Builders of optical measuring stations buy, under one yearly framework contract, the arm that shows small precision parts to a fixed optical sensor. Hand-turning makes results depend on the operator. They need a six-axis collaborative robot arm on a pedestal, with an electric gripper. It picks up a ceramic ring (50 mm outside, 10 mm round section), shows the sensor nearly all of it, turns it and puts it down again.

Operators work beside the arm without a fence. It must feel contact, hold its load when power fails, and let itself be pushed aside by hand when dead. Mechanics replace single joints on site. The arm must also fit existing stands without its pedestal.

The maker is a mid-sized machine builder with turning, milling, sheet-metal work, assembly and electrical test. Regular suppliers offer castings, forgings, mouldings, pressings, extrusions, rubber goods, drives and electronics.

| Need | Target or limit |
|---|---|
| Volume | 2,500 a year |
| Payload, gripper included | 3 kg |
| Reach from the base's vertical axis, tool down | 500 mm |
| Tool speed at that reach | at least 1 m/s |
| Repeatability | ±0.05 mm |
| Turning about the tool's axis | without end |
| Sinking of the held part when power fails at rest | at most 40 mm |
| Contact force measured at the tool | up to 25 N |
| Mass with pedestal, gripper and 6 m of cable | at most 17 kg |
| Shoulder height above the table | 300 to 380 mm |
| Footprint on the table | at most 170 mm square |
| Table threads | four M6 on a 122 mm square |
| Existing stands | four M6 on a 110 mm circle |
| Supply | 48 V, 300 W; cuts out at 6.3 A |
| Tool face | ISO 9409-1-50-4-M6 |
| Tool connector | M8, eight pins, 24 V, 0.6 A |
| Environment | IP54, 0 to 50 °C |
| Safety | ISO 10218-1, ISO/TS 15066 |

## Design

**What the load asks**

1. **Worst pose.** With the arm level and the wrist bent outward, the tool face is 243.55 + 213.2 + √(85.35² + 92.1²) = 582 mm from the shoulder axis. There 3 kg ask 3 × 9.81 × 0.582 = 17 N m. The links beyond that axis, estimated at 6.8 kg, add about 18. With a 0.5 kg gripper and 2.5 kg at the fingertips, 133 mm beyond the face, the shoulder needs about 38 N m, the elbow 21 and the first wrist 7.5.

2. **Accuracy.** 0.05 mm at 500 mm is 20 arcseconds. One arcminute of backlash would already cost 0.15 mm.

**Arranging the links**

3. **Links side by side.** The upper arm stands 120 mm beside the base axis, the forearm steps back 84 mm and the wrist steps out 95 mm. Forks would put both links in one plane and stop the elbow early. Here it folds to 160° either way, where the first wrist nears the shoulder.

4. **Three joint sizes.** Base and shoulder are Ø91, the elbow Ø77, the wrists Ø63. One size would save tooling, but three large wrist joints, each about 1.1 kg heavier, would add some 16 N m at the shoulder and overload it.

5. **Separate pedestal.** A taller foot would not suit the existing stands. So a Ø128 foot with the 110 mm circle sits on a Ø127 aluminium column and a 150 mm square plate. The shoulder is 344 mm above the table.

**One joint, three times**

6. **Gear.** Direct drive would need over fifty times the torque of the 0.7 N m motor that fits. Planetary gears bring backlash. I choose strain wave gears, 101 to 1, each bought with its crossed roller bearing and output encoder.

| Joint | Needed, N m | Gear, lasting | Motor × 101 × 0.7 | Peak | Speed |
|---|---|---|---|---|---|
| Large | 38 | 40 | 49 | 56 | 180°/s |
| Medium | 21 | 24 | 29.7 | 28 | 180°/s |
| Small | 7.5 | 7.8 | 8.8 | 11 | 360°/s |

7. **Hollow motor shaft.** Frameless motors sit round steel shafts on two thin bearings, which leaves the middle free for wires.

8. **Brake.** A disc brake would hold at once, but its coil must work against the full brake spring. Since 40 mm of sinking is allowed, a solenoid only lifts a 4 mm pin; without current the pin drops between the arms of a star on the shaft. The star slips between two plates, so a blow or a hard push should not break the gear. At the shoulder, 2 faces × 0.35 × 58 N × 15.75 mm = 0.64 N m, or 65 N m at the joint before gear friction; the shim's thickness sets it. That exceeds the 56 N m peak, so the gear's maker must confirm its shock limit. The spring there is 2.1 mm high when free. At 1.9 mm it would press with only 47 N, and with friction down at 0.25 the brake would give 37 N m where 38 are needed.

9. **Wires inside.** Outside cables would snag on people and the sensor. Four wires carry 48 V and the data bus from board to board through a plastic sleeve in each shaft. They are tied on both sides and twist in between: 360° over 252 mm at the shoulder averages 1,430° a metre, against the 2,500° they bear. The last wrist turns without end, so it gets a slip ring behind a 1 A fuse.

**Seams a mechanic can open**

10. **Toothed clamp seams.** Bolted flanges would stand out beyond the housings. Instead, eleven face teeth with 30° flanks centre each seam and carry its torque, and two clamp halves with two screws close it. In place of a twelfth tooth, a tall lug allows only one position.

11. **Seals.** A lipped rubber ring covers each clamp, with an acetal wear ring where the seam turns. Foam seals the caps.

**The end that touches the part**

12. **Force sensor.** Gear friction hides small forces from the motor current. A 7075 disc with three 4 × 6 mm spokes carries strain gauges behind the tool face. Six pads 0.08 mm off its ring stop an overload.

13. **Gripper.** A bought 24 V gripper moves each jaw 5.5 mm. V-grooved fingers hold the ring by one spot on its rim, so the rest stays in view. Its worm gearbox should keep hold without power; a test must prove it.

**Making**

- Joint housings: 15,000 a year, in four shapes, pay for pressure dies. A380, 2.4 mm walls, 1° draft, 0.5 mm stock on machined faces.
- Elbow bend: A356, gravity die-cast on a sand core, because its hollow curves.
- Arm tubes, foot, column, sensor housing: 6061-T6, turned; the teeth and seats at the seams are milled.
- Clamp halves, end plates, front plates, tool flange: 7075-T6, turned.
- Shafts: C45, turned, with ground bearing seats.
- Caps: PC-ABS, moulded. Brake stars, clutch plates and brackets: stamped.
- Drive boards: six layers, with a controller and a second processor; either can drop the brake pin.
- Bought: gears, motors, bearings, solenoids, slip ring, gripper, connectors, screws.

**Assembly and service**

1. Bond the stator into its housing. Build gear, shaft, end plate, front plate and rotor aside as one unit.
2. Slide the unit in from the output side, dowel first, and screw it down.
3. From the cap side fit sleeve, brake, encoder ring, bracket, board and solenoid.
4. Bolt pedestal and foot to the table. Build outward, one clamp at a time, threading and tying the wires. At the wrists, push the contacts into their plug after threading.
5. Close the caps; fit adapter, gripper and its cable.

For service, three screws free a cap. One clamp at each end, under its rubber ring, the wire ties and the plugs free a joint; at the wrists the contacts must first come out of their plug again.

**Check against the brief**

- Volume: the processes suit 2,500 a year; not costed.
- Payload: to be tested. By estimate the shoulder has only about 5 % and the first wrist about 4 % in hand with the load at the fingertips, too little to show it. The link masses must be worked out, and the ratings need the supplier's confirmation.
- Reach: met. Tool down, √(542² + 131²) = 558 mm at full stretch; at 500 mm the tool face still gets down to about 25 mm above the table.
- Speed: met, 3.14 rad/s × 0.5 m = 1.57 m/s, where 1 is asked.
- Repeatability: to be tested.
- Endless turning: met at the last wrist.
- Sinking: to be tested. The star's pitch is 0.9° at the large and medium joints and 1.8° at the wrists; all worst levers added give 33 mm, and the plates' slip as the star is caught comes on top. Without gear friction the shoulder would slip 0.9° × 38 / (65 − 38) = 1.3°, or 15 mm more, and miss the 40 mm. That friction must be measured; if it is too low, the brake springs must be stronger, within the gears' shock limits. With friction down at 0.25 the shoulder brake still gives 46 N m, where 38 are needed.
- Contact force: to be tested. The tool seal bridges the sensor, and its friction blurs small forces.
- Mass: not shown. The estimated 15.4 kg is only 9 % under 17; to be worked out piece by piece, then weighed.
- Shoulder height and footprint: met, 344 mm within 300 to 380 and 150 mm within 170.
- Table, stands, tool face, connector: met, with M6 on a 122 mm square and a 110 mm circle, four M6 on 50 mm, and M8 with eight pins.
- Supply: open. All joints at full load and speed would draw 15.9 A, so the controller must slow them before the arm draws more than 6 A, or 288 W; that limit isn't in the model yet.
- IP54 and temperature: to be tested; the seams under the foot and under the column still need seals.
- Safety standards and pushing the dead arm: to be tested. At 500 mm the push is 0.64 × 101 / 0.5 = about 130 N before gear friction, which may add nearly half.

Weak spots still open:

- The clamps have only 0.75 to 0.85 mm between their groove and their screw pockets; the stress there has to be worked out.
- Wire twist gathers where the wires lie along the axis, to an estimated 2,650° a metre at the wrists of about 3,000° allowed. Their life needs a test.

design.py (build123d, millimetres) builds the pieces and their assembly, and ends with product, the parts list, where each made piece names the folder of its shop programs. Its other words: bodies: what moves as one, the first standing still; joins: how the copies of a body hold; joints: a tree, each at 0 in the pose drawn; couples: gears, screws, belts and cables; order: each copy with the way it comes from, and how far; show: about six seconds of the product at work; stands: false if it is held, hung or bolted down; mounted: what a wall, door or bench holds; part_of: the larger machine; yearly: how many are made in a year; spec: the ratings, loads, sizes and flows of such a product; drives: what moves each axis; tools: tool points with their payload; harnesses: wires and cables with their ends, holds and runs, cut to length; tolerances: datums, sizes and fits that matter, by piece. Part 1 of 3:

FILE: design.py
"""Six-axis collaborative arm, 3 kg at 500 mm, on a pedestal, with an electric gripper that holds a ring."""
from dataclasses import dataclass
from functools import cache
from math import atan2, cos, degrees, radians, sin, sqrt, tan

from build123d import *


# ---------------------------------------------------------------- axes and pose
SHOULDER_HEIGHT, UPPER_ARM, FOREARM = 151.85, 243.55, 213.2
SIDE_OFFSET, WRIST_DROP, TOOL_REACH = 131.05, 85.35, 92.1
AXES = ("base", "shoulder", "elbow", "wrist 1", "wrist 2", "wrist 3")
POSE = (133.5, -30.5, 85, -58, -46, 30)
TRAVEL = 360
ELBOW_FOLD = 160  # the controller would allow 360, but just beyond this the first wrist meets the shoulder
RATIO = 101  # 200 teeth on the fixed flexspline, 202 in the output ring

# ---------------------------------------------------------------- screws
# Screws in metal, the front plates and the solenoids' noses get medium thread lock; the cap screws, the earth screws and the boards' screws go in dry.
# N m: clamps 2 (M4), 1 (M3), 0.55 (M2.5); gears and sensor 1.5 (M3), 0.8 (M2.5); hub 4.5; other M4 3; M6 9; caps and M3 standoffs 0.4; other M2.5 0.3; M2 0.1; front plates 10.
PITCH = {2: 0.4, 2.5: 0.45, 3: 0.5, 4: 0.7, 6: 1, 8: 1.25}
CLEAR = {2.5: 2.9, 3: 3.4, 4: 4.5, 6: 6.6, 8: 9}
HEAD = {2.5: 4.5, 3: 5.5, 4: 7, 6: 10, 8: 13}
KEY = {2.5: 2, 3: 2.5, 4: 3, 6: 5, 8: 6}
HEAD_PLAY = 0.2
STUD, STANDOFF_THREAD = 6, {2.5: 4.5, 3: 6}
DOWEL, DOWEL_L, PRESS = 2.5, 8, 0.02  # a pressed dowel's hole is reamed this much under size
DOWEL_SLIDE = DOWEL + 0.02

# ---------------------------------------------------------------- common to all joints
EDGE = 0.5  # lead-in chamfer
BREAK = 0.3  # on cut edges that a hand or a flat ring meets
FIT = 0.02  # a spigot's play, on the radius
FLANK = tan(radians(30))  # clamp faces and face teeth
TEETH = 12
TOOTH_ANGLES = [360 * k / TEETH for k in range(1, TEETH)]
LUG_W, LUG_SLOT = 3.4, 4  # a tall lug stands for the first tooth and sets the zero: beside its slot it keeps the lips too far apart for the clamp
TOOTH_RELIEF = 0.2  # at the tips and between the lands, so that the teeth seat on their flanks without play
CLAMP_SPLIT, CLAMP_CHAMFER, BAND_T = 1.5, 0.6, 1.7
BAND_GRIP, BAND_SQUEEZE = 0.25, 0.15  # a flat ring is stretched on by this, and each lip is bent back by this
BAND_LIP = (1.6, 0.85, 35)  # length, thickness and lean
WEAR_T, WEAR_COLLAR, WEAR_PLAY = 0.8, 1.6, 0.2
WALL, BULKHEAD, RIB, BOSS = 2.4, 5, 2.4, 6  # housing
STOCK, DRAFT = 0.5, tan(radians(1))  # on die-cast faces
PORT_TAPER = 0.8
BEARING_W, BEARING_Z, CAM_Z, PILOT = 4, 2, 8, 2
BEARING_SEAT, SEAT_BAND = 0.006, [-0.004, 0.003]  # the seats' diameter over the bearing's bore, and its tolerance: within k5 in all sizes
FRONT_SEAT, FRONT_TOP, FRONT_PITCH, RELIEF_W, RELIEF_DEPTH = 2, 6.5, 0.75, 1.2, 0.6  # the front plate's shoulder and fine thread
SPIGOT_PLAY, SPANNER_HOLE, WIRE_MOUTH = 0.1, 3, 2  # its spigot only guides the next link, which the face teeth centre
FLEX_WALL, SEAL_Z, SEAL_W = 0.4, 11.5, 2.5
STAR_T, STAR_ARM_W, STAR_PLAY, FACING_T, CLUTCH_T, HUB_FLAT, SPRING_T, SHIM_T = 1.5, 5, 0.4, 0.5, 0.8, 0.6, 1, 0.5
TRACK_HUB, TRACK_SCREW_L, TRACK_GAP, SENSOR_BEYOND = 2.8, 3, 2.2, 1.9  # the motor encoder's ring under the board, its sensors outside the ring's rim
BRAKE_WAVES, WASHER_T, WASHER_STRIP, PRELOAD = 3, 0.5, (1, 0.2), 0.1
BOND, CAM_FLAT, SLEEVE_PLAY = 0.015, 0.3, 0.25  # room for retaining compound; the flat above the bearing seat; the sleeve in the board
BOARD_T, STANDOFF, NOTCH_W, NOTCH_DEPTH, LEAD_HOLE = 1.6, 25, 6, 5.5, 3
BUS_NOTCH, SLEEVE_FOOT, SLEEVE_MOUTH = 9, -PILOT, 0.7  # the bus plug passes its notch; the wires leave the sleeve's rounded mouth along its axis
READER_ANGLE, MOTOR_ANGLE, CATCH_ANGLE, DOWEL_ANGLE, HOLDING_ANGLES = 120, 240, 300, 240, (0, 180)
BOARD_TURN, BRAKE_PLUG_ANGLE = 270 - MOTOR_ANGLE, 330
HOLDING_SCREW_L, DOWEL_OUT = 16, 2  # they keep gear, shaft and end plate together, and clock them in the housing
SOLENOID_D, SOLENOID_H, NECK_D, NECK_L, NOSE_D, NOSE_PITCH, CATCH_D, BRAKE_STROKE = 10, 20, 7.5, 11.5, 6, 0.5, 4, 2.2
BRACKET_T, BRACKET_GAP, BRACKET_HUB, BRACKET_ARM, BRACKET_EYE = 4, 0.7, 4.6, 6, 3.8
BRACKET_HOLES, BRACKET_BOSS, BRACKET_THREAD = ((5.5, -12.5), (5.5, 12.5)), 7, 8  # from the brake pin, outward and along
SLIP_D, SLIP_H, SLIP_LUG, SLIP_LUG_T, SLIP_ANGLE, SLIP_NUT = 15, 12, 11, 2, 60, 4.2
SLIP_SPIGOT, SLIP_PLAY, SLIP_GAP, DOG_SLOT = 5, 0.15, 0.5, (2, 3)  # its rotor floats in the sleeve, which drives it by a dog
CAP_WALL, CAP_FLOOR, CAP_DRAFT, CAP_TILT, CAP_POCKET = 2, 1.8, 2, 4, 6.6
BEAD_OUT, BEAD_H = 1.2, 3.2
CAP_PROUD, CAP_RIB, CAP_PAD = 0.7, (180, 3.6, 0.95), (148, 16.5, 0.7)  # on the elbow's and wrists' caps: angle, width, share of the height to the screw pocket
GASKET_T, GASKET_GAP, GASKET_W = 2, 1.3, 3.2  # foam, squeezed by 0.7; rim, board, standoff and cap scatter by 0.26


@dataclass(frozen=True)
class Size:
    """One size of joint. z runs from the seam at its output to its cap, x points out of its side port; round sizes are radii, but the roller's is its diameter."""
    name: str
    r: float  # housing
    height: float  # port axis above the output seam
    gap: float  # from a seam to the shoulder beside it
    rim: float  # middle of the slanted rim above the port axis
    slope: float
    crown: float  # top of the cap above the port axis
    corner: float  # of the cap
    post: float  # circle of the cap screws
    spread: float  # the two of them nearest the port stand this many degrees from it
    lip: float  # clamped flange; this and all that follows
    neck: float
    land: float
    tooth: float
    mouth: float
    clamp_screw: tuple  # thread, length, distance from the axis, seat above the split
    gear_size: int
    gear: float
    bolt: float  # circle of the gear screws
    gear_screw: tuple  # thread, length, count
    race: float
    roller: float
    rollers: int
    front: float  # the front plate's thread
    ring_top: float
    flex_rim: float
    seat: float  # the gear's shoulder in the housing
    cam_w: float
    shaft: float
    bearing: float
    bore: float
    hub: float  # brake seat
    sleeve: float
    stator: float
    air_gap: float
    stack: float
    winding: float
    slots: int
    poles: int
    board: float
    catch: float
    arms: int  # of the brake's star: at full speed each gap stays under the pin for 3.5 ms or more
    track: float  # the motor encoder's magnet
    magnet: float  # its thickness
    spring: tuple  # of the brake: width and thickness of the strip, free height
    shim: float  # also the clutch plates and facings
    clip: tuple  # DIN 471: thickness, groove's diameter
    washer_waves: int

    end = property(lambda j: j.gap + WEAR_T)
    root = property(lambda j: j.land + (j.lip - j.neck) * FLANK)
    clamp_w = property(lambda j: 2 * j.gap - 0.6)
    clamp_r = property(lambda j: j.r - 1.5)
    lug = property(lambda j: j.gap - 0.8)
    lug_slot = property(lambda j: j.lug + 0.3)
    ring_foot = property(lambda j: j.end + 1.5)
    race_z = property(lambda j: j.ring_top - j.roller - 1.2)
    journal = property(lambda j: j.race - 0.25)
    pitch = property(lambda j: j.gear_size * 1.27)
    module = property(lambda j: j.pitch / (RATIO - 1))
    teeth_top = property(lambda j: CAM_Z + j.cam_w + 0.5)
    stack_foot = property(lambda j: j.seat + 1 + j.winding)
    stack_top = property(lambda j: j.stack_foot + j.stack)
    deck = property(lambda j: j.stack_top + WALL)
    shaft_top = property(lambda j: j.board - TRACK_GAP)
    track_z = property(lambda j: j.shaft_top - j.magnet - TRACK_HUB)
    clip_z = property(lambda j: j.track_z - j.clip[0])
    spring_z = property(lambda j: j.clip_z - SHIM_T - SPRING_T)
    star_z = property(lambda j: j.spring_z - CLUTCH_T - FACING_T - STAR_T)
    clutch_z = property(lambda j: j.star_z - FACING_T - CLUTCH_T)
    flat = property(lambda j: j.hub - HUB_FLAT)
    bracket_z = property(lambda j: j.star_z + STAR_T + BRACKET_GAP)
    board_r = property(lambda j: j.r - 3.7)
    board_top = property(lambda j: j.board + BOARD_T)
    cap_seat = property(lambda j: j.board_top + STANDOFF)
    top = property(lambda j: j.height + j.crown)
    post_angles = property(lambda j: (j.spread, 180, -j.spread))
    bolt_angles = property(lambda j: [(k + 0.5) * 360 / j.gear_screw[2] for k in range(j.gear_screw[2])])


LARGE = Size("Large", r=45.5, height=60, gap=4.8, rim=38, slope=22, crown=65, corner=10, post=38, spread=60,
             lip=35, neck=33, land=1.7, tooth=0.9, mouth=31, clamp_screw=(4, 14, 39.5, 5),
             gear_size=20, gear=43, bolt=39.5, gear_screw=(3, 25, 12), race=33, roller=5, rollers=32, front=27, ring_top=27.5, flex_rim=2.5, seat=34, cam_w=8,
             shaft=15, bearing=18.5, bore=11, hub=13, sleeve=7,
             stator=30, air_gap=20, stack=18, winding=4.5, slots=18, poles=16, board=87.5, catch=25, arms=4, track=19, magnet=5,
             spring=(4, 0.4, 2.1), shim=18.5, clip=(1.2, 24.9), washer_waves=5)
MEDIUM = Size("Medium", r=38.5, height=45, gap=4.1, rim=27, slope=19, crown=59, corner=9, post=31, spread=60,
              lip=29.5, neck=27.6, land=1.5, tooth=0.75, mouth=25, clamp_screw=(3, 12, 33, 5.5),
              gear_size=17, gear=36, bolt=33.2, gear_screw=(2.5, 20, 12), race=28, roller=3.5, rollers=32, front=23, ring_top=23, flex_rim=2, seat=28, cam_w=7,
              shaft=10, bearing=13.5, bore=6.5, hub=8.5, sleeve=6,
              stator=25, air_gap=17.5, stack=14, winding=4, slots=18, poles=16, board=68, catch=20, arms=4, track=13, magnet=4,
              spring=(3, 0.3, 1.75), shim=12, clip=(1, 16.2), washer_waves=4)
SMALL = Size("Small", r=31.5, height=46.35, gap=3.3, rim=28, slope=14, crown=49, corner=7, post=24, spread=54,
             lip=23.6, neck=22, land=1.3, tooth=0.6, mouth=20, clamp_screw=(2.5, 10, 26.6, 5),
             gear_size=14, gear=29, bolt=26.2, gear_screw=(2.5, 20, 6), race=22, roller=2.5, rollers=48, front=19, ring_top=21, flex_rim=2, seat=26, cam_w=6,
             shaft=8.5, bearing=11.5, bore=5.5, hub=7, sleeve=5,
             stator=20, air_gap=13, stack=10, winding=3.5, slots=12, poles=14, board=61, catch=15.5, arms=2, track=10.5, magnet=4,
             spring=(3, 0.2, 1.75), shim=10, clip=(1, 13.4), washer_waves=4)
SIZES = (LARGE, LARGE, MEDIUM, SMALL, SMALL, SMALL)

# ---------------------------------------------------------------- links
LARGE_PORT, MEDIUM_PORT, SMALL_PORT = 60, 47, WRIST_DROP - SMALL.height  # joint axis to the port's seam
BEND_HEIGHT, BEND_PORT, BEND_WALL = 39, 47.5, 3.2
LONG_PORT = SIDE_OFFSET - LARGE_PORT - LARGE.height + MEDIUM.height + BEND_HEIGHT - SMALL.height
PORTS = (LARGE_PORT, LARGE_PORT, MEDIUM_PORT, SMALL_PORT, LONG_PORT, SMALL_PORT)
BLENDS = {LARGE_PORT: 9, MEDIUM_PORT: 2, SMALL_PORT: 4, LONG_PORT: 6}
UPPER_TUBE_L, UPPER_TUBE_R = UPPER_ARM - LARGE_PORT - MEDIUM_PORT, 33
FORE_TUBE_L, FORE_TUBE_R = FOREARM - BEND_PORT - SMALL_PORT, 26.5
TUBE_WALL, TUBE_COLLAR = 3, 2.5

# ---------------------------------------------------------------- pedestal and foot
PLATE_W, PLATE_T, PLATE_CORNER, PLATE_CHAMFER, PLATE_HOLES, PLATE_SINK = 150, 20, 9, 3, 122, 10
TABLE_SCREW_L = 20
TABLE_TOP = TABLE_SCREW_L - PLATE_T + PLATE_SINK  # heights count from the tips of the screws in the table
COLUMN_R, COLUMN_BORE, PEDESTAL_H = 63.5, 47.5, 192
COLUMN_H, COLUMN_THREAD, COLUMN_SINK = PEDESTAL_H - PLATE_T, 20, 7
FOOT_R, FOOT_H, FOOT_SKIRT, FOOT_CONE = 64, SHOULDER_HEIGHT - LARGE.height, 23, 80
FOOT_CIRCLE, FOOT_SINK, POCKET_R, POCKET_ANGLE = 55, 6, 6.5, 116
FOOT_BORE, FOOT_PIN, FOOT_PIN_DEPTH = 47, 5, 9
POCKET_SILL, SINK_MOUTH, SINK_ANGLE = FOOT_R - 2 * BREAK, 6, 118  # the edges of pocket floors and counterbores are broken from these radii
FOOT_LEDGE, EARTH_CIRCLE, EARTH_ANGLES, EARTH_DEPTH = 21, 43, (180, 0), 9  # for the cable's earth core and its screen
FOOT_POST, FOOT_POST_ANGLE = 15, 270  # the wires are tied to it, so that their twist stays off the splices
GLAND, GLAND_Z, GLAND_SEAT, GLAND_FACE, ARM_CABLE = 16, 12.5, 62.5, 23, 7.5

# ---------------------------------------------------------------- tool flange: ISO 9409-1-50-4-M6
FLANGE_L, FLANGE_BODY, FLANGE_SLIT = TOOL_REACH - SMALL.height, 35, 0.75
ISO_CIRCLE, ISO_RECESS, ISO_DEPTH, ISO_PIN = 25, 15.75, 6.2, 6
INSERT_D, INSERT_SUNK = 8, 0.2  # steel bushes carry the four threads
INSERT_PITCH, INSERT_L, INSERT_HOLE = 1, 7, 9
ISO_OUTSIDE, ISO_LAND = 31.5 - 0.01, 6.5  # 63 h8, and how far back it runs
SENSOR_Z, SENSOR_T, SENSOR_R, SENSOR_RING, SENSOR_HUB, SPOKE_W = 22, 6, 29.5, 23.5, 12.5, 4
# Overload stop: from about 15 N m of tilt, six pads of the tool flange meet the sensor's ring between its screws; the spokes then bear 70 N m
STOP_GAP, STOP_BAND, STOP_H, STOP_SLOT = 0.08, 0.015, 3, 6
SENSOR_CIRCLE, HUB_CIRCLE, HUB_PILOT, WINDOW_R = 26.3, 9, 4, 2.1
HUB_ANGLES, TOOL_POSTS, SPOKE_ANGLES, HUB_DOWEL_ANGLE, RING_DOWEL_ANGLE = (30, 150, 210, 330), (90, 270), (0, 120, 240), 65, 180
TOOL_BOARD_R, TOOL_STANDOFF, GAUGE_AT, GAUGE_L, GAUGE_PITCH, GAUGE_TURN = 19, 6, (SENSOR_HUB + SENSOR_RING) / 2, 10, 1.3, 30
STUD_ROOM = (3.3, 2)  # in the tool flange, under the standoffs' studs
SOCKET_Z, SOCKET_SEAT, SOCKET_FLAT, PLUG_L = 11, 30, (5, 21), 30

# ---------------------------------------------------------------- gripper
ADAPTER_T, ADAPTER_L, ADAPTER_NECK, ADAPTER_BORE = 9, 31, 18.5, 9
GRIPPER_BOX, GRIPPER_CORNER, GRIPPER_HOLES, GRIPPER_LEAD = (70, 44, 29), 8, 28, (35, 10, 20)
JAW_W, JAW_X, JAW_L, JAW_STROKE, JAW_HOLES, PINION_R = 13, (10, 22), 28, 6, (13, 23), 4.5
JAW_OPEN = JAW_STROKE - 0.5  # the jaws close on the ring short of their own stop
FINGER_X, FINGER_KNEE, FINGER_L, FINGER_TIP = 30, 40, 80, 19
PAD_X, PAD_L, RING_R, RING_T = 2.5, 14, 20, 5
RING_AT = (0, RING_R, FINGER_L - PAD_L / 2)

# ---------------------------------------------------------------- plugs
BUS, PHASES = ("+48V", "GND", "BUS_A", "BUS_B"), ("MOTOR_U", "MOTOR_V", "MOTOR_W")
FUSED_BUS = ("+48V_OUT", *BUS[1:])
ENCODER_PINS, BRAKE_PINS = ("+3V3", "GND", "ENC_CLK", "ENC_DATA"), ("+12V_SAFE", "BRAKE")
DRIVE_PLUGS = (  # J1 to J5 of a drive board: name, pins, how far outside the solenoid's circle, angle
    ("BUS PORT", BUS, 5, 0), ("BUS SHAFT", BUS, -1, 152), ("MOTOR", PHASES, 3, MOTOR_ANGLE),
    ("ENCODER", ENCODER_PINS, 1.5, READER_ANGLE), ("BRAKE", BRAKE_PINS, 7, BRAKE_PLUG_ANGLE))
SLIP_PLUG = ("SLIP RING", FUSED_BUS, -1, 153)  # J2 of the third wrist, of a smaller series than the bus plugs
TOOL_PINS = ("AI2", "AI3", "TI1", "TI0", "+24V", "TO1", "TO0", "GND")
TOOL_PLUGS = (TOOL_PINS[:3], TOOL_PINS[3:])  # two, so that they pass the connector's hole
TOOL_COLOURS, TOOL_AMPS = ("white", "brown", "green", "yellow", "grey", "pink", "blue", "red"), [0.01] * 4 + [0.6] * 4
GAUGE_PINS = [("+3V3", f"BEND{k}_P", f"BEND{k}_N", f"SHEAR{k}_P", f"SHEAR{k}_N", "GND") for k in (1, 2, 3)]

UP = (Align.CENTER, Align.CENTER, Align.MIN)
DOWN = (Align.CENTER, Align.CENTER, Align.MAX)
FLIP = Rot(180, 0, 0)


def polar(r, angle, z=0):
    return (r * cos(radians(angle)), r * sin(radians(angle)), z)


def half_section(points, plane=Plane.XZ):
    """The sketch through (r, z) points; a third number rounds that corner."""
    with BuildSketch(plane) as section:
        with BuildLine():
            Polyline([p[:2] for p in points], close=True)
        make_face()
        for r, z, radius in (p for p in points if len(p) > 2):
            fillet(section.vertices().sort_by_distance((r, z))[0], radius)
    return section.sketch


def wall_section(outside, inside):
    return half_section(outside + inside[::-1])


def ring_section(r0, r1, z0, z1):
    return half_section([(r0, z0), (r1, z0), (r1, z1), (r0, z1)])


def port_frame(port, height):
    """A side port's seam: z points into the casting."""
    return Plane((port, 0, height), x_dir=(0, 0, 1), z_dir=(-1, 0, 0)).location


def port_section(points, port, height):
    return half_section(points, Plane((port, 0, height), x_dir=(0, 0, 1), z_dir=(0, -1, 0)))


def port_axis(height):
    return Axis((0, 0, height), (1, 0, 0))


def rim_plane(j, lift=0):
    return Plane((0, 0, j.height + j.rim), x_dir=(cos(radians(j.slope)), 0, sin(radians(j.slope))),
                 z_dir=(-sin(radians(j.slope)), 0, cos(radians(j.slope)))).offset(lift)


def at_catch(j, z):
    return Rot(0, 0, CATCH_ANGLE) * Pos(j.catch, 0, z)


def from_far_end(points, length):
    return [(p[0], length - p[1], *p[2:]) for p in points[::-1]]


# ================================================================ clamped seams
def lip_outline(j, face=0):
    """From a seam's face over the flange lip to the foot of the shoulder."""
    return [(j.lip, face), (j.lip, j.land), (j.neck, j.root), (j.neck, j.gap)]


def shoulder_edge(j, beyond=0):
    """The broken edge of the shoulder beside a seam."""
    return [(j.r - BREAK, j.gap), (j.r + beyond, j.gap + BREAK + beyond)]


def lip_waste(j):
    """What is turned off a cast port."""
    return [(0, -3), (0, 6), (j.mouth - 2, 6), (j.mouth, 4), (j.mouth, EDGE), (j.mouth + EDGE, 0), *lip_outline(j), (j.r + 0.2, j.gap), (j.r + 0.2, -3)]


@cache
def face_teeth(j, way):
    """A seam's teeth and lug (way -1: they stand out of the face) or their seats and slot (way 1)."""
    deep = j.tooth + TOOTH_RELIEF
    root, top, over = (0, deep, 0.6) if way > 0 else (-TOOTH_RELIEF, j.tooth, 0)
    wide, narrow = ((deep - z) / FLANK for z in (root, top))
    tip = [(narrow, way * top), (-narrow, way * top)] if narrow else [(0, way * top)]
    lug_w, lug_h = (LUG_SLOT, j.lug_slot) if way > 0 else (LUG_W, j.lug)
    with BuildPart() as teeth:
        for angle in (0, *TOOTH_ANGLES):
            with BuildSketch(Plane(polar(j.mouth - 1, angle), x_dir=polar(1, angle + 90), z_dir=polar(1, angle))):
                if angle:
                    with BuildLine():
                        Polyline((-wide, way * root), (wide, way * root), *tip, close=True)
                    make_face()
                else:
                    with Locations((0, way * (root + lug_h) / 2)):
                        Rectangle(lug_w, lug_h - root)
            extrude(amount=j.lip - j.mouth + 2)
        revolve(ring_section(j.mouth - over, j.lip + over, -j.gap, j.gap), Axis.Z, mode=Mode.INTERSECT)
        revolve(ring_section(j.neck, j.r, -j.gap, -j.tooth), Axis.Z, mode=Mode.SUBTRACT)  # the lug stays inside the other neck
    return teeth.part


def clamp_outline(j):
    half, inner, floor = j.clamp_w / 2, j.neck + 0.3, j.lip + 0.3
    wide, narrow = j.root - 0.3 * FLANK, j.land - 0.3 * FLANK
    edge = [(j.clamp_r - CLAMP_CHAMFER, -half), (j.clamp_r, CLAMP_CHAMFER - half)]  # room for the flat ring's lips
    return (edge + from_far_end(edge, 0),
            [(inner, -half), (inner, -wide), (floor, -narrow), (floor, narrow), (inner, wide), (inner, half)])


def clamp_thread_depth(j):
    d, length, _, seat = j.clamp_screw
    return length - seat - CLAMP_SPLIT / 2 + 3 * PITCH[d]


@cache
def make_clamp_half(j):
    d, _, at, seat = j.clamp_screw
    with BuildPart() as clamp:
        revolve(wall_section(*clamp_outline(j)), Axis.Z)
        split(bisect_by=Plane.XZ.offset(-CLAMP_SPLIT / 2), keep=Keep.BOTTOM)
        with BuildSketch(Plane.XZ.offset(-seat)):  # pocket of the screw's head, open to the outside
            with Locations((at + 5, 0)):
                SlotCenterToCenter(10, HEAD[d] + 2 * HEAD_PLAY)
        extrude(amount=-j.r, mode=Mode.SUBTRACT)
        with Locations(Plane.XZ.offset(-CLAMP_SPLIT / 2)):
            with Locations((at, 0)):
                Hole(CLEAR[d] / 2, seat)
            with Locations((-at, 0)):
                Hole(d / 2, clamp_thread_depth(j))
    return clamp.part


def band_edge(j):
    """From the bore round one lip to the outside. The lip leans inward, so that it bends away from the shoulder's edge."""
    length, thick, lean = BAND_LIP
    bore, along, across = j.clamp_r - BAND_GRIP, Vector(polar(1, 270 - lean)), Vector(polar(thick, 180 - lean))
    tip = Vector(bore + BAND_T + length * along.X, -j.gap - BAND_SQUEEZE)
    root = tip + across - (length - 0.2) * along
    return [(bore, root.Y), *[(p.X, p.Y) for p in (root, tip + across, tip, tip - length * along)]]


@cache
def make_flat_ring(j):
    """Drawn as moulded. Its two greased lips press on the shoulders beside the clamp with about 15 N; at a turning seam one runs on the wear ring."""
    with BuildPart() as band:
        revolve(half_section(band_edge(j) + from_far_end(band_edge(j), 0)), Axis.Z)
    return band.part


@cache
def make_wear_ring(j):
    inner, collar = j.gear - WEAR_COLLAR, j.gear - WEAR_PLAY
    with BuildPart() as ring:
        revolve(half_section([(inner, j.gap), (j.r, j.gap), (j.r, j.end), (collar, j.end), (collar, j.end + 1),
                              (collar - 0.3, j.end + 1.3), (inner, j.end + 1.3)]), Axis.Z)
    return ring.part


# ================================================================ joint housing
@cache
def housing_outside(j, port):
    """The outside as cast."""
    shoulder = j.gap - STOCK
    with BuildPart() as body:
        Cylinder(j.r, 4 * j.top, rotation=(0, 0, 180))
        revolve(port_section([(0, shoulder), (j.r, shoulder), (j.r - PORT_TAPER, port), (0, port)], port, j.height), port_axis(j.height))
        fillet([e for e in body.edges() if e.geom_type not in (GeomType.LINE, GeomType.CIRCLE)], BLENDS[port])
        split(bisect_by=Plane.XY.offset(j.end - STOCK), keep=Keep.TOP)
        split(bisect_by=rim_plane(j), keep=Keep.BOTTOM)
        revolve(port_section([(0, -STOCK), (j.lip + 0.3, -STOCK), (j.lip + STOCK, shoulder), (0, shoulder)], port, j.height), port_axis(j.height))
    return body.part


@cache
def gear_room(j):
    """The cored room of gear and stator."""
    low, seat, lip = j.end - STOCK, j.seat - STOCK, j.stack_top - STOCK
    with BuildPart() as room:
        revolve(half_section([(0, low), (j.gear - 0.3, low), (j.gear - 0.3 - (seat - low) * DRAFT, seat, 1), (j.stator - 0.3, seat),
                              (j.stator - 0.7, lip), (j.stator - 1.2, lip), (j.stator - 1.4, j.deck), (0, j.deck)]), Axis.Z)
    return room.part


@cache
def board_bosses(j):
    foot = j.seat + BULKHEAD - 1
    with BuildPart() as bosses:
        with BuildSketch(Plane.XY.offset(foot)):
            with Locations([Rot(0, 0, a) * Pos(j.post + 5, 0) for a in j.post_angles]):
                SlotCenterToCenter(10, BOSS + 2 * (j.board - foot) * tan(radians(0.8)))
        extrude(amount=j.board - foot, taper=0.8)
        with BuildSketch(Plane.XY.offset(foot)):  # ribs to the stator's wall
            with Locations([Rot(0, 0, a) * Pos(j.stator + 1, 0) for a in j.post_angles]):
                Rectangle(j.post - j.stator, BOSS, align=(Align.MIN, Align.CENTER))
        extrude(amount=j.deck - foot - 0.5, taper=1.5)
    return bosses.part


@cache
def free_bosses(j):
    """The bosses without their roots in the wall: where the rim is low, one stands up into the cap."""
    with BuildPart() as bosses:
        add(board_bosses(j))
        Cone(j.r - 3.2 + j.board * DRAFT, j.r - 3.2 - (j.top - j.board) * DRAFT, j.top, align=UP, mode=Mode.INTERSECT)
    return bosses.part


def bracket_screws(j, z):
    return [at_catch(j, z) * Pos(x, y) for x, y in BRACKET_HOLES]


@cache
def brake_bosses(j):
    """Two bosses under the brake's bracket, braced by a web between them and a rib to the wall."""
    foot = j.seat + BULKHEAD - 1
    high = j.bracket_z - foot
    (out, _), (_, along) = BRACKET_HOLES
    wide, web = BRACKET_BOSS + 2 * high * DRAFT, RIB + 2 * high * DRAFT
    with BuildPart() as bosses:
        with BuildSketch(Plane.XY.offset(foot)):
            with Locations([Pos(x, y) * Rot(0, 0, degrees(atan2(y, x))) for x, y, _ in (place.position for place in bracket_screws(j, 0))]):
                Circle(wide / 2)
                if j is not LARGE:  # these stand so near the wall that they run into it
                    Rectangle(10, wide, align=(Align.MIN, Align.CENTER))
        extrude(amount=high, taper=1)
        for x, length, width in ((out, web, 2 * along), (out + 7, 14, web)):
            with BuildSketch(Plane(at_catch(j, foot))):
                with Locations((x, 0)):
                    Rectangle(length, width)
            extrude(amount=high - 1, taper=1)
    return bosses.part


@cache
def board_room(j, bosses=True):
    """The cored room of brake and board, with their bosses up its wall."""
    floor, rim = j.seat + BULKHEAD, j.height + j.rim
    with BuildPart() as room:
        revolve(half_section([(0, j.deck), (j.stator + 2, j.deck, 0.8), (j.stator + 2.4, floor, 0.8), (j.r - WALL - (rim - floor) * DRAFT, floor, 0.8),
                              (j.r - WALL + (j.top - rim) * DRAFT, j.top), (0, j.top)]), Axis.Z)
        with BuildSketch(Plane.XY.offset(j.stack_top - 1)):  # the motor's lead leaves through this notch, well under the star
            with PolarLocations(j.stator, 1, MOTOR_ANGLE):
                Rectangle(8, NOTCH_W)
        extrude(amount=WALL + 2, taper=-5)
        add(gear_room(j), mode=Mode.SUBTRACT)
        if bosses:
            add(board_bosses(j), mode=Mode.SUBTRACT)
            add(brake_bosses(j), mode=Mode.SUBTRACT)
    return room.part


@cache
def port_room(j, port):
    """The cable way through the port."""
    with BuildPart() as room:
        revolve(port_section([(0, -STOCK), (j.mouth - 0.3, -STOCK), (j.mouth - 0.3 - port * DRAFT, port), (0, port)], port, j.height), port_axis(j.height))
        with BuildSketch(Plane.XY):  # the gear's wall and bulkhead stay whole
            Circle(j.r + 0.3)
        with BuildPart(mode=Mode.SUBTRACT):
            extrude(room.pending_faces.pop(), amount=j.top)
            split(bisect_by=Plane((j.r, 0, j.seat + BULKHEAD + 1.5), z_dir=(2 * DRAFT, 0, 1)), keep=Keep.BOTTOM)
        add(board_room(j, False), mode=Mode.SUBTRACT)
        Cylinder(j.stator + 4, 2 * j.top, mode=Mode.SUBTRACT)
    return room.part


@cache
def port_pockets(j, port):
    """Ribbed pockets between the port's flange and its skin."""
    shoulder, deep = j.gap - STOCK, port - 0.45 * j.r
    lean = (deep - shoulder) * DRAFT * 1.5
    with BuildPart() as pockets:
        revolve(port_section([(j.lip + STOCK, shoulder), (j.r - 2, shoulder), (j.r - 2 - lean, deep, 1), (j.lip + STOCK + lean, deep, 1)], port, j.height),
                port_axis(j.height))
        Cylinder(j.r + 0.3, 4 * j.top, mode=Mode.SUBTRACT, rotation=(0, 0, 180))
        with BuildSketch(Plane((0, 0, j.height), x_dir=(0, 0, 1), z_dir=(1, 0, 0))):
            with PolarLocations(j.r - 4, 6):
                Rectangle(18, RIB + 2 * (port - shoulder) * DRAFT * 1.5)
        extrude(amount=port, taper=1.5, mode=Mode.SUBTRACT)
    return pockets.part


def housing_bore(j):
    """The turned seats of gear and stator; the stator's has room for glue."""
    return [(j.gear + EDGE, j.end), (j.gear, j.end + EDGE), (j.gear, j.seat), (j.stator + 0.03 + EDGE, j.seat),
            (j.stator + 0.03, j.seat + EDGE), (j.stator + 0.03, j.stack_top), (j.stator - 2, j.stack_top)]


POST_DEPTH, GEAR_THREAD, DOWEL_SEAT = 8, BULKHEAD + 1.7, DOWEL + 0.1


@cache
def make_housing(j, port):
    with BuildPart() as housing:
        add(housing_outside(j, port))
        for room in (gear_room(j), board_room(j), port_room(j, port), port_pockets(j, port)):
            add(room, mode=Mode.SUBTRACT)
        add(free_bosses(j))
        revolve(half_section([(0, 0), (j.r + 1, 0), (j.r + 1, j.end), *housing_bore(j), (0, j.stack_top)]), Axis.Z, mode=Mode.SUBTRACT)
        revolve(port_section(lip_waste(j), port, j.height), port_axis(j.height), mode=Mode.SUBTRACT)
        with Locations(port_frame(port, j.height)):
            add(face_teeth(j, 1), mode=Mode.SUBTRACT)
        with Locations([polar(j.bolt, a, j.seat) for a in j.bolt_angles]):
            Hole(j.gear_screw[0] / 2, GEAR_THREAD)
        with Locations(polar(j.bolt, DOWEL_ANGLE, j.seat)):
            Hole(DOWEL_SEAT / 2, BULKHEAD + 1)
        with Locations(polar(j.bolt, READER_ANGLE, j.seat)):
            Hole(LEAD_HOLE / 2, BULKHEAD + 1)
        with Locations([polar(j.post, a, j.board) for a in j.post_angles]):
            Hole(1.5, POST_DEPTH)
        with Locations(bracket_screws(j, j.bracket_z)):
            Hole(2, BRACKET_THREAD)
    return housing.part


# ================================================================ cap and gasket
@cache
def cap_dome(j, inset):
    low, high, ball = j.height, j.crown + 10, 6 * j.r
    wide = j.r + (j.rim - j.r * tan(radians(j.slope))) * tan(radians(CAP_DRAFT)) - 0.2 - inset
    with BuildPart() as dome:
        with Locations((0, 0, low)):
            Cone(wide, wide - high * tan(radians(CAP_DRAFT)), high, align=UP)
        with Locations((ball * sin(radians(CAP_TILT)), 0, j.top - ball * cos(radians(CAP_TILT)))):
            Sphere(ball - inset, rotation=(90, 0, 0), mode=Mode.INTERSECT)
        fillet(dome.faces().filter_by(GeomType.SPHERE)[0].edges(), j.corner - inset)
    return dome.part


def screw_pockets(j, z, width):
    with BuildSketch(Plane.XY.offset(z)) as pockets:
        with Locations([Rot(0, 0, a) * Pos(j.post + 6, 0) for a in j.post_angles]):
            SlotCenterToCenter(12, width)
    return pockets.sketch


def rim_outline(j, lift, r):
    """A circle of radius r about the joint's axis, as the slanted rim cuts it."""
    with BuildSketch(rim_plane(j, lift)) as outline:
        with Locations((lift * tan(radians(j.slope)), 0)):
            Ellipse(r / cos(radians(j.slope)), r)
    return outline.sketch


@cache
def cap_outside(j):
    heel = j.height + j.rim - j.r * tan(radians(j.slope))
    with BuildPart() as cap:
        add(cap_dome(j, 0))
        for angle, width, share in () if j is LARGE else (CAP_RIB, CAP_PAD):
            with BuildPart():
                with BuildSketch(Plane.XY.offset(heel)):
                    with PolarLocations(j.r, 1, angle):
                        Rectangle(2 * (j.r - j.post), width)
                extrude(amount=share * (j.cap_seat + CAP_FLOOR - heel), taper=1)
                add(cap_dome(j, -CAP_PROUD), mode=Mode.INTERSECT)
        split(bisect_by=rim_plane(j, GASKET_GAP), keep=Keep.TOP)
        loft([rim_outline(j, GASKET_GAP + f * BEAD_H, j.r + out) for f, out in ((0, BEAD_OUT), (0.6, BEAD_OUT - 0.1), (0.87, BEAD_OUT - 0.45), (1, -0.05))], ruled=True)
        extrude(screw_pockets(j, j.cap_seat + CAP_FLOOR + 15, CAP_POCKET + 1), amount=-15, taper=CAP_DRAFT, mode=Mode.SUBTRACT)
    return cap.part


@cache
def cap_room(j):
    with BuildPart() as room:
        add(cap_dome(j, CAP_WALL))
        extrude(screw_pockets(j, j.cap_seat + 15, CAP_POCKET + 4), amount=-15, taper=CAP_DRAFT, mode=Mode.SUBTRACT)
        with Locations([polar(j.post, a, j.cap_seat) for a in j.post_angles]):
            Cone(CLEAR[3] / 2 + 0.05, CLEAR[3] / 2, CAP_FLOOR, align=UP)
    return room.part


@cache
def make_cap(j):
    with BuildPart() as cap:
        add(cap_outside(j))
        add(cap_room(j), mode=Mode.SUBTRACT)
    return cap.part


def gasket_radii(j):
    return j.r + 0.6, j.r + 0.6 - GASKET_W


@cache
def make_gasket(j):
    with BuildPart() as gasket:
        with BuildSketch():
            for r, mode in zip(gasket_radii(j), (Mode.ADD, Mode.SUBTRACT)):
                Ellipse(r / cos(radians(j.slope)), r, mode=mode)
        extrude(amount=GASKET_T)
    return gasket.part


# ================================================================ gear
def raceway(j, side):
    reach = j.roller * 0.707 + 0.08
    return [(j.race + side * 0.25, j.race_z - reach + 0.25), (j.race + side * reach, j.race_z), (j.race + side * 0.25, j.race_z + reach - 0.25)]


def gear_holes(j, holding=CLEAR[2.5], dowel=DOWEL_SEAT):
    with BuildSketch() as holes:
        for angles, d in ((j.bolt_angles, CLEAR[j.gear_screw[0]]), ([READER_ANGLE], LEAD_HOLE), (HOLDING_ANGLES, holding), ([DOWEL_ANGLE], dowel)):
            with Locations([polar(j.bolt, a) for a in angles]):
                Circle(d / 2)
    return holes.sketch


def holding_screw_seat(j):
    return j.seat - 0.3 - HOLDING_SCREW_L


def gear_screw_seat(j):
    return j.seat + BULKHEAD - 0.2 - j.gear_screw[1]


@cache
def make_outer_ring(j):
    r, step = j.gear - FIT, SEAL_Z + SEAL_W
    with BuildPart() as ring:
        revolve(half_section([(r, j.ring_foot), (j.race + 2, j.ring_foot), (j.race + 2, step), (j.race + 0.25, step), *raceway(j, 1),
                              (j.race + 0.25, j.ring_top), (r - 0.3, j.ring_top), (r, j.ring_top - 0.3)]), Axis.Z)
        extrude(gear_holes(j), amount=j.seat, mode=Mode.SUBTRACT)
        with Locations([polar(j.bolt, a) for a in j.bolt_angles]):
            Cylinder(HEAD[j.gear_screw[0]] / 2 + HEAD_PLAY, gear_screw_seat(j), align=UP, mode=Mode.SUBTRACT)
        with Locations([polar(j.bolt, a) for a in HOLDING_ANGLES]):
            Cylinder(HEAD[2.5] / 2 + HEAD_PLAY, holding_screw_seat(j), align=UP, mode=Mode.SUBTRACT)
        with PolarLocations(j.bolt, 1, READER_ANGLE):  # pocket of the encoder's reader
            Box(16, 8.2, j.ring_foot + 2.6, align=UP, mode=Mode.SUBTRACT)
    return ring.part


@cache
def make_output_ring(j):
    """Flange, inner raceway and circular spline in one; the spline's teeth are left undrawn. It is open right through, so that the cutters of both
    sets of teeth run out and the wave generator goes in. Encoder track and seal slide on from the raceway's end."""
    collar, top, spline, teeth_foot, relief = j.journal + 1, j.ring_top - 0.8, j.pitch + j.module + 0.1, CAM_Z - 0.5, j.front + 0.1
    with BuildPart() as ring:
        revolve(wall_section(
            [*lip_outline(j, TOOTH_RELIEF), (collar, j.end), (collar, j.ring_foot + 0.2), (j.journal, j.ring_foot + 0.2), *raceway(j, -1), (j.journal, top)],
            [(j.mouth, TOOTH_RELIEF), (j.mouth, FRONT_SEAT), (j.front, FRONT_SEAT), (j.front, teeth_foot - RELIEF_W), (relief, teeth_foot - RELIEF_W),
             (relief, teeth_foot), (spline, teeth_foot), (spline, j.teeth_top), (spline + 0.3, j.teeth_top), (spline + 0.3, top)]), Axis.Z)
        add(face_teeth(j, -1))
    return ring.part


def front_plate_outline(j):
    boss, low, floor = j.sleeve + WIRE_MOUTH, SLEEVE_FOOT - WIRE_MOUTH, BEARING_Z - WASHER_T
    spigot, register, relief, run_out = j.mouth - SPIGOT_PLAY, j.mouth - FIT, j.front - RELIEF_DEPTH, FRONT_SEAT + RELIEF_W
    return ([(boss, low), (boss, -PILOT), (spigot - EDGE, -PILOT), (spigot, EDGE - PILOT), (spigot, 0), (register, TOOTH_RELIEF),
             (register, FRONT_SEAT - 0.3), (register - 0.3, FRONT_SEAT), (relief, FRONT_SEAT), (relief, run_out), (j.front, run_out),
             (j.front, FRONT_TOP - EDGE), (j.front - EDGE, FRONT_TOP)],
            [(j.sleeve - 1, low, WIRE_MOUTH - 0.1), (j.sleeve - 1, SLEEVE_FOOT), (j.sleeve + 0.05, SLEEVE_FOOT), (j.sleeve + 0.05, floor - 0.3),
             (j.sleeve + 0.35, floor), (j.bearing, floor), (j.bearing, FRONT_TOP - EDGE), (j.bearing + EDGE, FRONT_TOP)])


def spanner_holes(j):
    return [polar((j.bearing + j.front) / 2, angle, -PILOT) for angle in (0, 180)]


@cache
def make_front_plate(j):
    """Screwed into the output ring behind the wave generator, it shuts the grease in and carries front bearing, wire sleeve and the next link's spigot."""
    with BuildPart() as plate:
        revolve(wall_section(*front_plate_outline(j)), Axis.Z)
        with Locations(spanner_holes(j)):
            Hole(SPANNER_HOLE / 2, SPANNER_HOLE)
    return plate.part


@cache
def make_rollers(j):
    with BuildPart() as rollers:
        revolve(ring_section(j.race - 0.1, j.race + 0.1, j.race_z - 0.6, j.race_z + 0.6), Axis.Z)
        with Locations([Rot(0, 0, 360 * (k + 0.5) / j.rollers) * Pos(j.race, 0, j.race_z) * Rot(0, 45 if k % 2 else -45, 0) for k in range(j.rollers)]):
            Cylinder(j.roller / 2, j.roller - 0.3)
    return rollers.part


@cache
def make_gear_seal(j):
    inner, lip, outer, top = j.journal, j.journal - 0.2, j.race + 2, SEAL_Z + SEAL_W
    with BuildPart() as seal:
        revolve(half_section([(outer, SEAL_Z), (outer, top), (outer - 0.8, top), (outer - 0.8, SEAL_Z + 0.8), (inner + 1, SEAL_Z + 0.8),
                              (inner + 0.6, top - 0.3), (lip, top - 0.3), (lip, top - 0.7), (inner + 0.5, SEAL_Z)]), Axis.Z)
    return seal.part


@cache
def make_flexspline(j):  # its toothed end is drawn all round as wide as the cam's crests push it
    inner, skin, top, r = j.pitch - FLEX_WALL, j.ring_top + FLEX_WALL, j.ring_top + j.flex_rim, j.gear - FIT
    bore = [(inner + j.module + 0.05, CAM_Z - 0.5), (inner + j.module + 0.05, j.teeth_top), (inner, j.ring_top - 1)]
    with BuildPart() as hat:
        revolve(wall_section([*[(x + FLEX_WALL, z) for x, z in bore], (j.pitch, j.ring_top, 0.4), (r, j.ring_top)],
                             [*bore, (inner, skin, 0.8), (j.race + 1.5, skin), (j.race + 2, top), (r, top)]), Axis.Z)
        extrude(gear_holes(j), amount=j.seat, mode=Mode.SUBTRACT)
    return hat.part


@cache
def make_wave_generator(j):
    """The oval cam in its thin ball bearing. It is wider than the flexspline's round bore, and goes in at the toothed end, which gives."""
    r = j.pitch - FLEX_WALL
    with BuildPart() as cam:
        with BuildSketch(Plane.XY.offset(CAM_Z)):
            Ellipse(r + j.module, r - j.module)
            Circle(j.shaft + 1, mode=Mode.SUBTRACT)
            with Locations((j.shaft + CAM_FLAT + FIT, 0)):
                Rectangle(1, j.shaft, align=(Align.MIN, Align.CENTER))
        extrude(amount=j.cam_w)
        for z in (CAM_Z, CAM_Z + j.cam_w - 1):
            revolve(ring_section(0.81 * r, 0.92 * r, z, z + 1), Axis.Z, mode=Mode.SUBTRACT)
    return cam.part


@cache
def make_output_track(j):
    with BuildPart() as track:
        revolve(ring_section(j.journal, j.race + 1, j.ring_foot + 0.2, j.ring_foot + 2.4), Axis.Z)
    return track.part


@cache
def make_output_reader(j):
    face = j.race + 1.5
    with BuildPart() as reader:
        with PolarLocations(face, 1, READER_ANGLE):
            with Locations((0, 0, j.ring_foot)):
                Box(j.gear - face - 0.6, 8, 2.6, align=(Align.MIN, Align.CENTER, Align.MIN))
    return reader.part


def end_plate_outline(j):
    low, under, r, hub, bore = j.seat - 1.4 - BEARING_W, j.ring_top + j.flex_rim, j.gear - FIT, j.bearing + 1.5, j.bearing + BOND
    return ([(hub, low), (hub, under), (r, under), (r, j.seat - EDGE), (r - EDGE, j.seat)],
            [(bore + 0.3, low), (bore, low + 0.3), (bore, j.seat - 1), (j.bearing - 1, j.seat - 1), (j.bearing - 1, j.seat)])


@cache
def make_end_plate(j):
    with BuildPart() as plate:
        revolve(wall_section(*end_plate_outline(j)), Axis.Z)
        extrude(gear_holes(j, 2.5, DOWEL - PRESS), amount=j.seat, mode=Mode.SUBTRACT)
    return plate.part


def shaft_seats(j):
    """The ground seats (radius, from, to) of front bearing (k5), wave generator (bonded) and rear bearing (k5)."""
    bearing = j.shaft + BEARING_SEAT / 2
    return [(bearing, BEARING_Z, BEARING_Z + BEARING_W), (j.shaft + 1 - BOND, BEARING_Z + BEARING_W, CAM_Z + j.cam_w), (bearing, j.seat - 1 - BEARING_W, j.stack_foot)]


def shaft_outline(j, stock=0):
    (front, z0, z1), (cam, _, z2), (rear, z3, z4) = [(r + stock, a, b) for r, a, b in shaft_seats(j)]
    collar, rotor, hub, top = j.shaft + 2, j.shaft - 0.52, j.hub - 0.05, j.shaft_top
    return ([(front - 0.3, z0), (front, z0 + 0.3), (front, z1), (cam - 0.3, z1), (cam, z1 + 0.6), (cam, z2), (collar, z2), (collar, z2 + 1.5),
             (j.shaft + 0.9, z2 + 1.5), (j.shaft + 0.9, z3), (rear, z3), (rear, z4 - 0.6), (rear - 0.2, z4), (rotor, z4), (rotor, j.clutch_z), (hub, j.clutch_z),
             (hub, top - 0.3), (hub - 0.3, top)],
            [(j.bore + 1, z0), (j.bore, z0 + 1), (j.bore, top)])


@cache
def make_shaft(j):
    with BuildPart() as shaft:
        revolve(wall_section(*shaft_outline(j)), Axis.Z)
        revolve(ring_section(j.clip[1] / 2, j.hub, j.clip_z - 0.1, j.clip_z + j.clip[0]), Axis.Z, mode=Mode.SUBTRACT)
        for flat, start, end in ((j.shaft + CAM_FLAT, 0, CAM_Z + j.cam_w), (j.flat, j.clutch_z, j.board)):  # for the wave generator; for clutch plates and set screw
            with Locations((flat, 0, start)):
                Box(2, j.shaft * 2, end - start, align=(Align.MIN, Align.CENTER, Align.MIN), mode=Mode.SUBTRACT)
    return shaft.part


@cache
def make_bearing_inner(j):
    with BuildPart() as ring:
        revolve(half_section([(j.shaft, 0, 0.3), (j.shaft + 1, 0), (j.shaft + 1, 1.2), (j.shaft + 1.9, 1.2, 0.7), (j.shaft + 1.9, BEARING_W - 1.2, 0.7),
                              (j.shaft + 1, BEARING_W - 1.2), (j.shaft + 1, BEARING_W), (j.shaft, BEARING_W, 0.3)]), Axis.Z)  # with its row of balls
    return ring.part


@cache
def make_bearing_outer(j):
    lip, ring_r = j.shaft + 1.04, j.bearing - 0.9
    side = [(j.bearing, 0, 0.3), (ring_r, 0), (ring_r, 0.3), (lip, 0.3), (lip, 1.15), (j.shaft + 1.94, 1.15)]  # with its seals
    with BuildPart() as ring:
        revolve(half_section(side + from_far_end(side, BEARING_W)), Axis.Z)
    return ring.part


@cache
def make_wave_spring(inner, wide, thick, room, waves):
    """One turn with a gap, drawn a tenth into the parts on both sides; it is bought with a greater free height."""
    swing = (room - thick) / 2 + PRELOAD
    with BuildPart() as spring:
        for angle in range(10, 351, 10):
            with BuildSketch(Plane(polar(inner + wide / 2, angle, room / 2 + swing * sin(radians(waves * angle))),
                                   x_dir=polar(1, angle), z_dir=polar(1, angle + 90))):
                Rectangle(wide, thick)
        loft()
    return spring.part


def make_preload_washer(j):
    return make_wave_spring(j.bearing - 1.1, *WASHER_STRIP, WASHER_T, j.washer_waves)


def make_brake_spring(j):
    return make_wave_spring(j.hub + 0.1, *j.spring[:2], SPRING_T, BRAKE_WAVES)


@cache
def make_brake_shim(j):
    """It backs the spring over the circlip's gap; its thickness is picked to set the slip torque."""
    with BuildPart() as shim:
        revolve(ring_section(j.hub, j.shim, 0, SHIM_T), Axis.Z)
    return shim.part


def sleeve_outline(j, slotted=False):
    """It stands out of the board; the slotted one of the third wrist ends under the slip ring."""
    top = j.board - SLIP_GAP if slotted else j.board_top + 2
    return [(j.sleeve, SLEEVE_FOOT), (j.sleeve, top)], [(j.sleeve - 1, SLEEVE_FOOT), (j.sleeve - 1, top, SLEEVE_MOUTH)]


@cache
def make_sleeve(j, slotted=False):
    outside, inside = sleeve_outline(j, slotted)
    with BuildPart() as sleeve:
        revolve(wall_section(outside, inside), Axis.Z)
        if slotted:
            with Locations((0, 0, outside[-1][1])):
                Box(3 * j.sleeve, *DOG_SLOT, align=DOWN, mode=Mode.SUBTRACT)
    return sleeve.part


# ================================================================ motor, brake, encoder, board
def slot_pattern(j, z):
    deep = j.stator - j.air_gap - 3.4
    with BuildSketch(Plane.XY.offset(z)) as slots:
        with PolarLocations(j.air_gap + 1 + deep / 2, j.slots):
            Rectangle(deep, 3.4)
    return slots.sketch

@cache
def make_stator(j):
    with BuildPart() as stack:
        revolve(half_section([(j.air_gap, j.stack_foot), (j.stator, j.stack_foot), (j.stator, j.stack_top - 0.3), (j.stator - 0.3, j.stack_top),
                              (j.air_gap, j.stack_top)]), Axis.Z)
        extrude(slot_pattern(j, j.stack_foot), amount=j.stack, mode=Mode.SUBTRACT)
    return stack.part


@cache
def make_winding(j):
    inner, outer = j.air_gap + 0.5, j.stator - 2
    with BuildPart() as winding:
        extrude(slot_pattern(j, j.stack_foot), amount=j.stack)
        for z, head in ((j.stack_foot, j.stack_foot - j.winding), (j.stack_top, j.stack_top + j.winding)):
            revolve(half_section([(inner, z), (outer, z), (outer, head, 1.5), (inner, head, 1.5)]), Axis.Z)
    return winding.part


@cache
def make_rotor(j):
    with BuildPart() as rotor:
        revolve(half_section([(j.shaft - 0.5, j.stack_foot, 0.25), (j.air_gap - 0.5, j.stack_foot), (j.air_gap - 0.5, j.stack_top), (j.shaft - 0.5, j.stack_top)]), Axis.Z)
        with PolarLocations(j.air_gap - 0.5, j.poles, 10):  # gaps between the magnets
            Box(3.6, 0.8, j.board, align=UP, mode=Mode.SUBTRACT)
    return rotor.part


@cache
def make_brake_star(j):
    with BuildPart() as star:
        with BuildSketch() as outline:
            Circle(j.catch - 3)
            with PolarLocations(j.catch - 2, j.arms, CATCH_ANGLE + 45):
                Rectangle(7, STAR_ARM_W)
            fillet([v for v in outline.vertices() if abs(v.Y) > 0.01], 1)
            Circle(j.hub + STAR_PLAY, mode=Mode.SUBTRACT)
        extrude(amount=STAR_T)
    return star.part


@cache
def make_brake_facing(j):
    """One is bonded to each side of the star, on a mandrel. Their bores centre it, so that no steel rubs on steel."""
    with BuildPart() as facing:
        revolve(ring_section(j.hub, j.shim, 0, FACING_T), Axis.Z)
    return facing.part


@cache
def make_clutch_plate(j):
    """The shaft's flat drives both plates: only the facings slip, never the shoulder or the spring."""
    with BuildPart() as plate:
        with BuildSketch():
            Circle(j.shim)
            Circle(j.hub + 0.05, mode=Mode.SUBTRACT)
            with Locations((j.flat + 0.05, 0)):
                Rectangle(1, j.hub, align=(Align.MIN, Align.CENTER))
        extrude(amount=CLUTCH_T)
    return plate.part


@cache
def make_circlip(j):
    with BuildPart() as clip:
        with BuildSketch():
            with Locations((-0.4, 0)):
                Circle(j.hub + 1.6)
            with Locations((j.hub + 1.2, 2.2), (j.hub + 1.2, -2.2)):
                Circle(1.8)
                Circle(0.85, mode=Mode.SUBTRACT)
            Circle(j.clip[1] / 2, mode=Mode.SUBTRACT)
            Rectangle(2 * j.hub, 1, align=(Align.MIN, Align.CENTER), mode=Mode.SUBTRACT)
        extrude(amount=j.clip[0])
    return clip.part


def track_screw(j):
    return Pos(j.flat + TRACK_SCREW_L, 0, TRACK_HUB / 2) * Rot(0, 90, 0)


@cache
def make_motor_track(j):
    """A neodymium ring, magnetised across, on an aluminium hub; in the sensors' plane it gives 50 to 90 mT, of the 40 that they need.
    It rests on the circlip. A set screw, reached through the side port, holds it, so that brake and gear can be taken out."""
    hub, top = j.flat + TRACK_SCREW_L, TRACK_HUB + j.magnet
    with BuildPart() as track:
        revolve(half_section([(j.hub, 0, 0.25), (hub, 0), (hub, TRACK_HUB), (j.track, TRACK_HUB), (j.track, top), (j.hub, top)]), Axis.Z)
        with Locations(track_screw(j)):
            Hole(1, j.hub)
    return track.part


def bracket_outline():
    with BuildSketch() as outline:
        Circle(BRACKET_HUB)
        for x, y in BRACKET_HOLES:
            SlotCenterPoint((x / 2, y / 2), (x, y), BRACKET_ARM)
        with Locations(BRACKET_HOLES):
            Circle(BRACKET_EYE)
        fillet([v for side in outline.edges().filter_by(GeomType.LINE) for v in side.vertices()], 2)
    return outline.sketch


@cache
def make_brake_bracket():
    """It seats the pin's guide just above the star, and takes the star's blow into the housing."""
    with BuildPart() as bracket:
        extrude(bracket_outline(), amount=BRACKET_T)
        Hole(NOSE_D / 2)
        with Locations(BRACKET_HOLES):
            Hole(CLEAR[4] / 2)
    return bracket.part


@cache
def make_solenoid():
    """Its nose is screwed into the bracket and seats at any angle, so its leads leave the back end; its neck passes the board without touching."""
    with BuildPart() as solenoid:
        with Locations((0, 0, NECK_L)):
            Cylinder(SOLENOID_D / 2, SOLENOID_H, align=UP)
        chamfer(solenoid.edges().sort_by(Axis.Z)[-1], EDGE)
        with Locations([(x * SOLENOID_D / 2, 0, NECK_L + SOLENOID_H) for x in (-1, 1)]):  # spanner flats
            Box(1, SOLENOID_D, 4, align=DOWN, mode=Mode.SUBTRACT)
        Cylinder(NECK_D / 2, NECK_L, align=UP)
        Cylinder(NOSE_D / 2, BRACKET_T, align=DOWN)
        Hole(CATCH_D / 2 + FIT, NECK_L + SOLENOID_H / 2)
    return solenoid.part


@cache
def make_brake_pin():
    """Drawn pulled in. Without current the solenoid's spring drops it between the star's arms, 1.3 deep in 3.5 ms."""
    with BuildPart() as pin:
        Cylinder(CATCH_D / 2, NECK_L + SOLENOID_H / 2, align=UP)
        Cylinder(CATCH_D / 2, BRACKET_T, align=DOWN)
        chamfer(pin.edges().sort_by(Axis.Z)[0], 0.3)
    return pin.part


def board_holes(j, slip_ring=False):
    """(x, y, diameter): standoffs, the solenoid's neck, and on the third wrist the slip ring's nut."""
    holes = [(j.post, a, 3.2) for a in j.post_angles] + [(j.catch, CATCH_ANGLE, NECK_D + 1)] + [(SLIP_LUG, SLIP_ANGLE, SLIP_NUT)] * slip_ring
    return [(*polar(r, a + BOARD_TURN)[:2], d) for r, a, d in holes]


def bus_notch(j):
    """Beside the standoff to which the bus is tied."""
    return Rot(0, 0, j.spread) * Pos(j.post - 1, -BUS_NOTCH)


def board_outline(j):
    with BuildSketch() as outline:
        Circle(j.board_r)
        Circle(j.sleeve + SLEEVE_PLAY, mode=Mode.SUBTRACT)  # it keeps the sleeve's free end off the running shaft, or centres the slip ring
        with Locations([Rot(0, 0, a + BOARD_TURN) * Pos(j.board_r, 0) for a in (READER_ANGLE, MOTOR_ANGLE)]):  # ways for the encoder's lead and the motor's
            SlotOverall(2 * NOTCH_DEPTH, NOTCH_W, mode=Mode.SUBTRACT)
        with Locations(Rot(0, 0, BOARD_TURN) * bus_notch(j) * Pos(5, 0)):
            SlotCenterToCenter(10, BUS_NOTCH, mode=Mode.SUBTRACT)
    return outline.sketch


@cache
def make_drive_board(j, slip_ring=False):
    with BuildPart() as board:
        extrude(board_outline(j), amount=BOARD_T)
        for x, y, d in board_holes(j, slip_ring):
            with Locations((x, y)):
                Hole(d / 2)
    return board.part


@cache
def make_slip_ring_stator():
    with BuildPart() as stator:
        with BuildSketch():
            with Locations((SLIP_LUG / 2, 0)):
                SlotCenterToCenter(SLIP_LUG, 6)
        extrude(amount=SLIP_LUG_T)
        Cylinder(SLIP_D / 2, SLIP_H, align=UP)
        Cylinder(SMALL.sleeve + SLEEVE_PLAY - 0.07, BOARD_T, align=DOWN)  # pilot in the board
        Hole(3.05, SLIP_H - 2)
        with Locations((SLIP_LUG, 0)):
            Hole(CLEAR[2.5] / 2)
    return stator.part


@cache
def make_slip_ring_rotor():
    with BuildPart() as rotor:
        with Locations((0, 0, -BOARD_T - SLIP_GAP)):
            Cylinder(SMALL.sleeve - 1 - SLIP_PLAY, SLIP_SPIGOT, align=DOWN)
            chamfer(rotor.edges().sort_by(Axis.Z)[0], 1)
            Box(2 * SMALL.sleeve - 0.2, DOG_SLOT[0] - 2 * SLIP_PLAY, DOG_SLOT[1] - SLIP_GAP, align=DOWN)
            Cylinder(3, SLIP_H - 0.2, align=UP)
    return rotor.part


@cache
def make_slip_ring_nut():
    """Its knurled shank is pressed into the board from below."""
    with BuildPart() as nut:
        Cylinder(2.8, 1.5, align=DOWN)
        Cylinder(SLIP_NUT / 2 + 0.04, 1.5, align=UP)
        Hole(1.25)
    return nut.part


# ================================================================ arm tubes and elbow bend
def flare(j, r):
    return [*lip_outline(j, TOOTH_RELIEF), *shoulder_edge(j), (j.r, j.gap + TUBE_COLLAR, 2), (r, j.gap + TUBE_COLLAR + j.r - r, 6)]


def upper_tube_outline():
    bore, length = UPPER_TUBE_R - TUBE_WALL, UPPER_TUBE_L
    return (flare(LARGE, UPPER_TUBE_R) + from_far_end(flare(MEDIUM, UPPER_TUBE_R), length),
            [(LARGE.mouth, TOOTH_RELIEF), (LARGE.mouth, 14), (bore, 16), (bore, length - 13), (MEDIUM.mouth, length - 8), (MEDIUM.mouth, length - TOOTH_RELIEF)])


def fore_tube_outline():
    end = [(SMALL.mouth, TOOTH_RELIEF), (SMALL.mouth, 8), (FORE_TUBE_R - TUBE_WALL, 8)]
    return flare(SMALL, FORE_TUBE_R) + from_far_end(flare(SMALL, FORE_TUBE_R), FORE_TUBE_L), end + from_far_end(end, FORE_TUBE_L)


@cache
def make_upper_tube():
    with BuildPart() as tube:
        revolve(wall_section(*upper_tube_outline()), Axis.Z)
        add(face_teeth(LARGE, -1))
        with Locations(Pos(0, 0, UPPER_TUBE_L) * FLIP):
            add(face_teeth(MEDIUM, -1))
    return tube.part


@cache
def make_fore_tube():
    with BuildPart() as tube:
        revolve(wall_section(*fore_tube_outline()), Axis.Z)
        with Locations(Pos(0, 0, 0), Pos(0, 0, FORE_TUBE_L) * FLIP):
            add(face_teeth(SMALL, -1))
    return tube.part


@cache
def bend_body(wall):
    """Round sections between two quarter ellipses, from the elbow's size down to the forearm's."""
    x0, z0 = BEND_PORT - SMALL.gap, MEDIUM.gap
    with BuildPart() as body:
        for angle in range(0, 91, 18):
            c, s = cos(radians(angle)), sin(radians(angle))
            across = Vector(MEDIUM.r * c, 0, -SMALL.r * s)
            with BuildSketch(Plane((x0 - x0 * c, 0, z0 + (BEND_HEIGHT - z0) * s), x_dir=across, z_dir=(SMALL.r * s, 0, MEDIUM.r * c))):
                Circle(across.length - wall)
        loft()
    return body.part


@cache
def bend_room():
    with BuildPart() as room:
        add(bend_body(BEND_WALL))
        split(bisect_by=Plane.XY.offset(MEDIUM.gap + BEND_WALL), keep=Keep.TOP)
        split(bisect_by=Plane.YZ.offset(BEND_PORT - SMALL.gap - BEND_WALL), keep=Keep.BOTTOM)
        Cylinder(MEDIUM.mouth - 1, 20)
        with Locations(port_frame(BEND_PORT, BEND_HEIGHT)):
            Cylinder(SMALL.mouth - 1, 20)
    return room.part


@cache
def make_elbow_bend():
    with BuildPart() as bend:
        add(bend_body(0))
        revolve(half_section([(0, 0), *lip_outline(MEDIUM), (0, MEDIUM.gap)]), Axis.Z)
        revolve(port_section([(0, 0), *lip_outline(SMALL), (0, SMALL.gap)], BEND_PORT, BEND_HEIGHT), port_axis(BEND_HEIGHT))
        add(bend_room(), mode=Mode.SUBTRACT)
        for j, seam in ((MEDIUM, Pos(0, 0, 0)), (SMALL, port_frame(BEND_PORT, BEND_HEIGHT))):
            for waste in (lip_waste(j)[:6], [*shoulder_edge(j, EDGE), (j.r + EDGE, j.gap - EDGE)]):
                revolve(seam * half_section(waste), Axis.Z.located(seam), mode=Mode.SUBTRACT)
            with Locations(seam):
                add(face_teeth(j, 1), mode=Mode.SUBTRACT)
    return bend.part
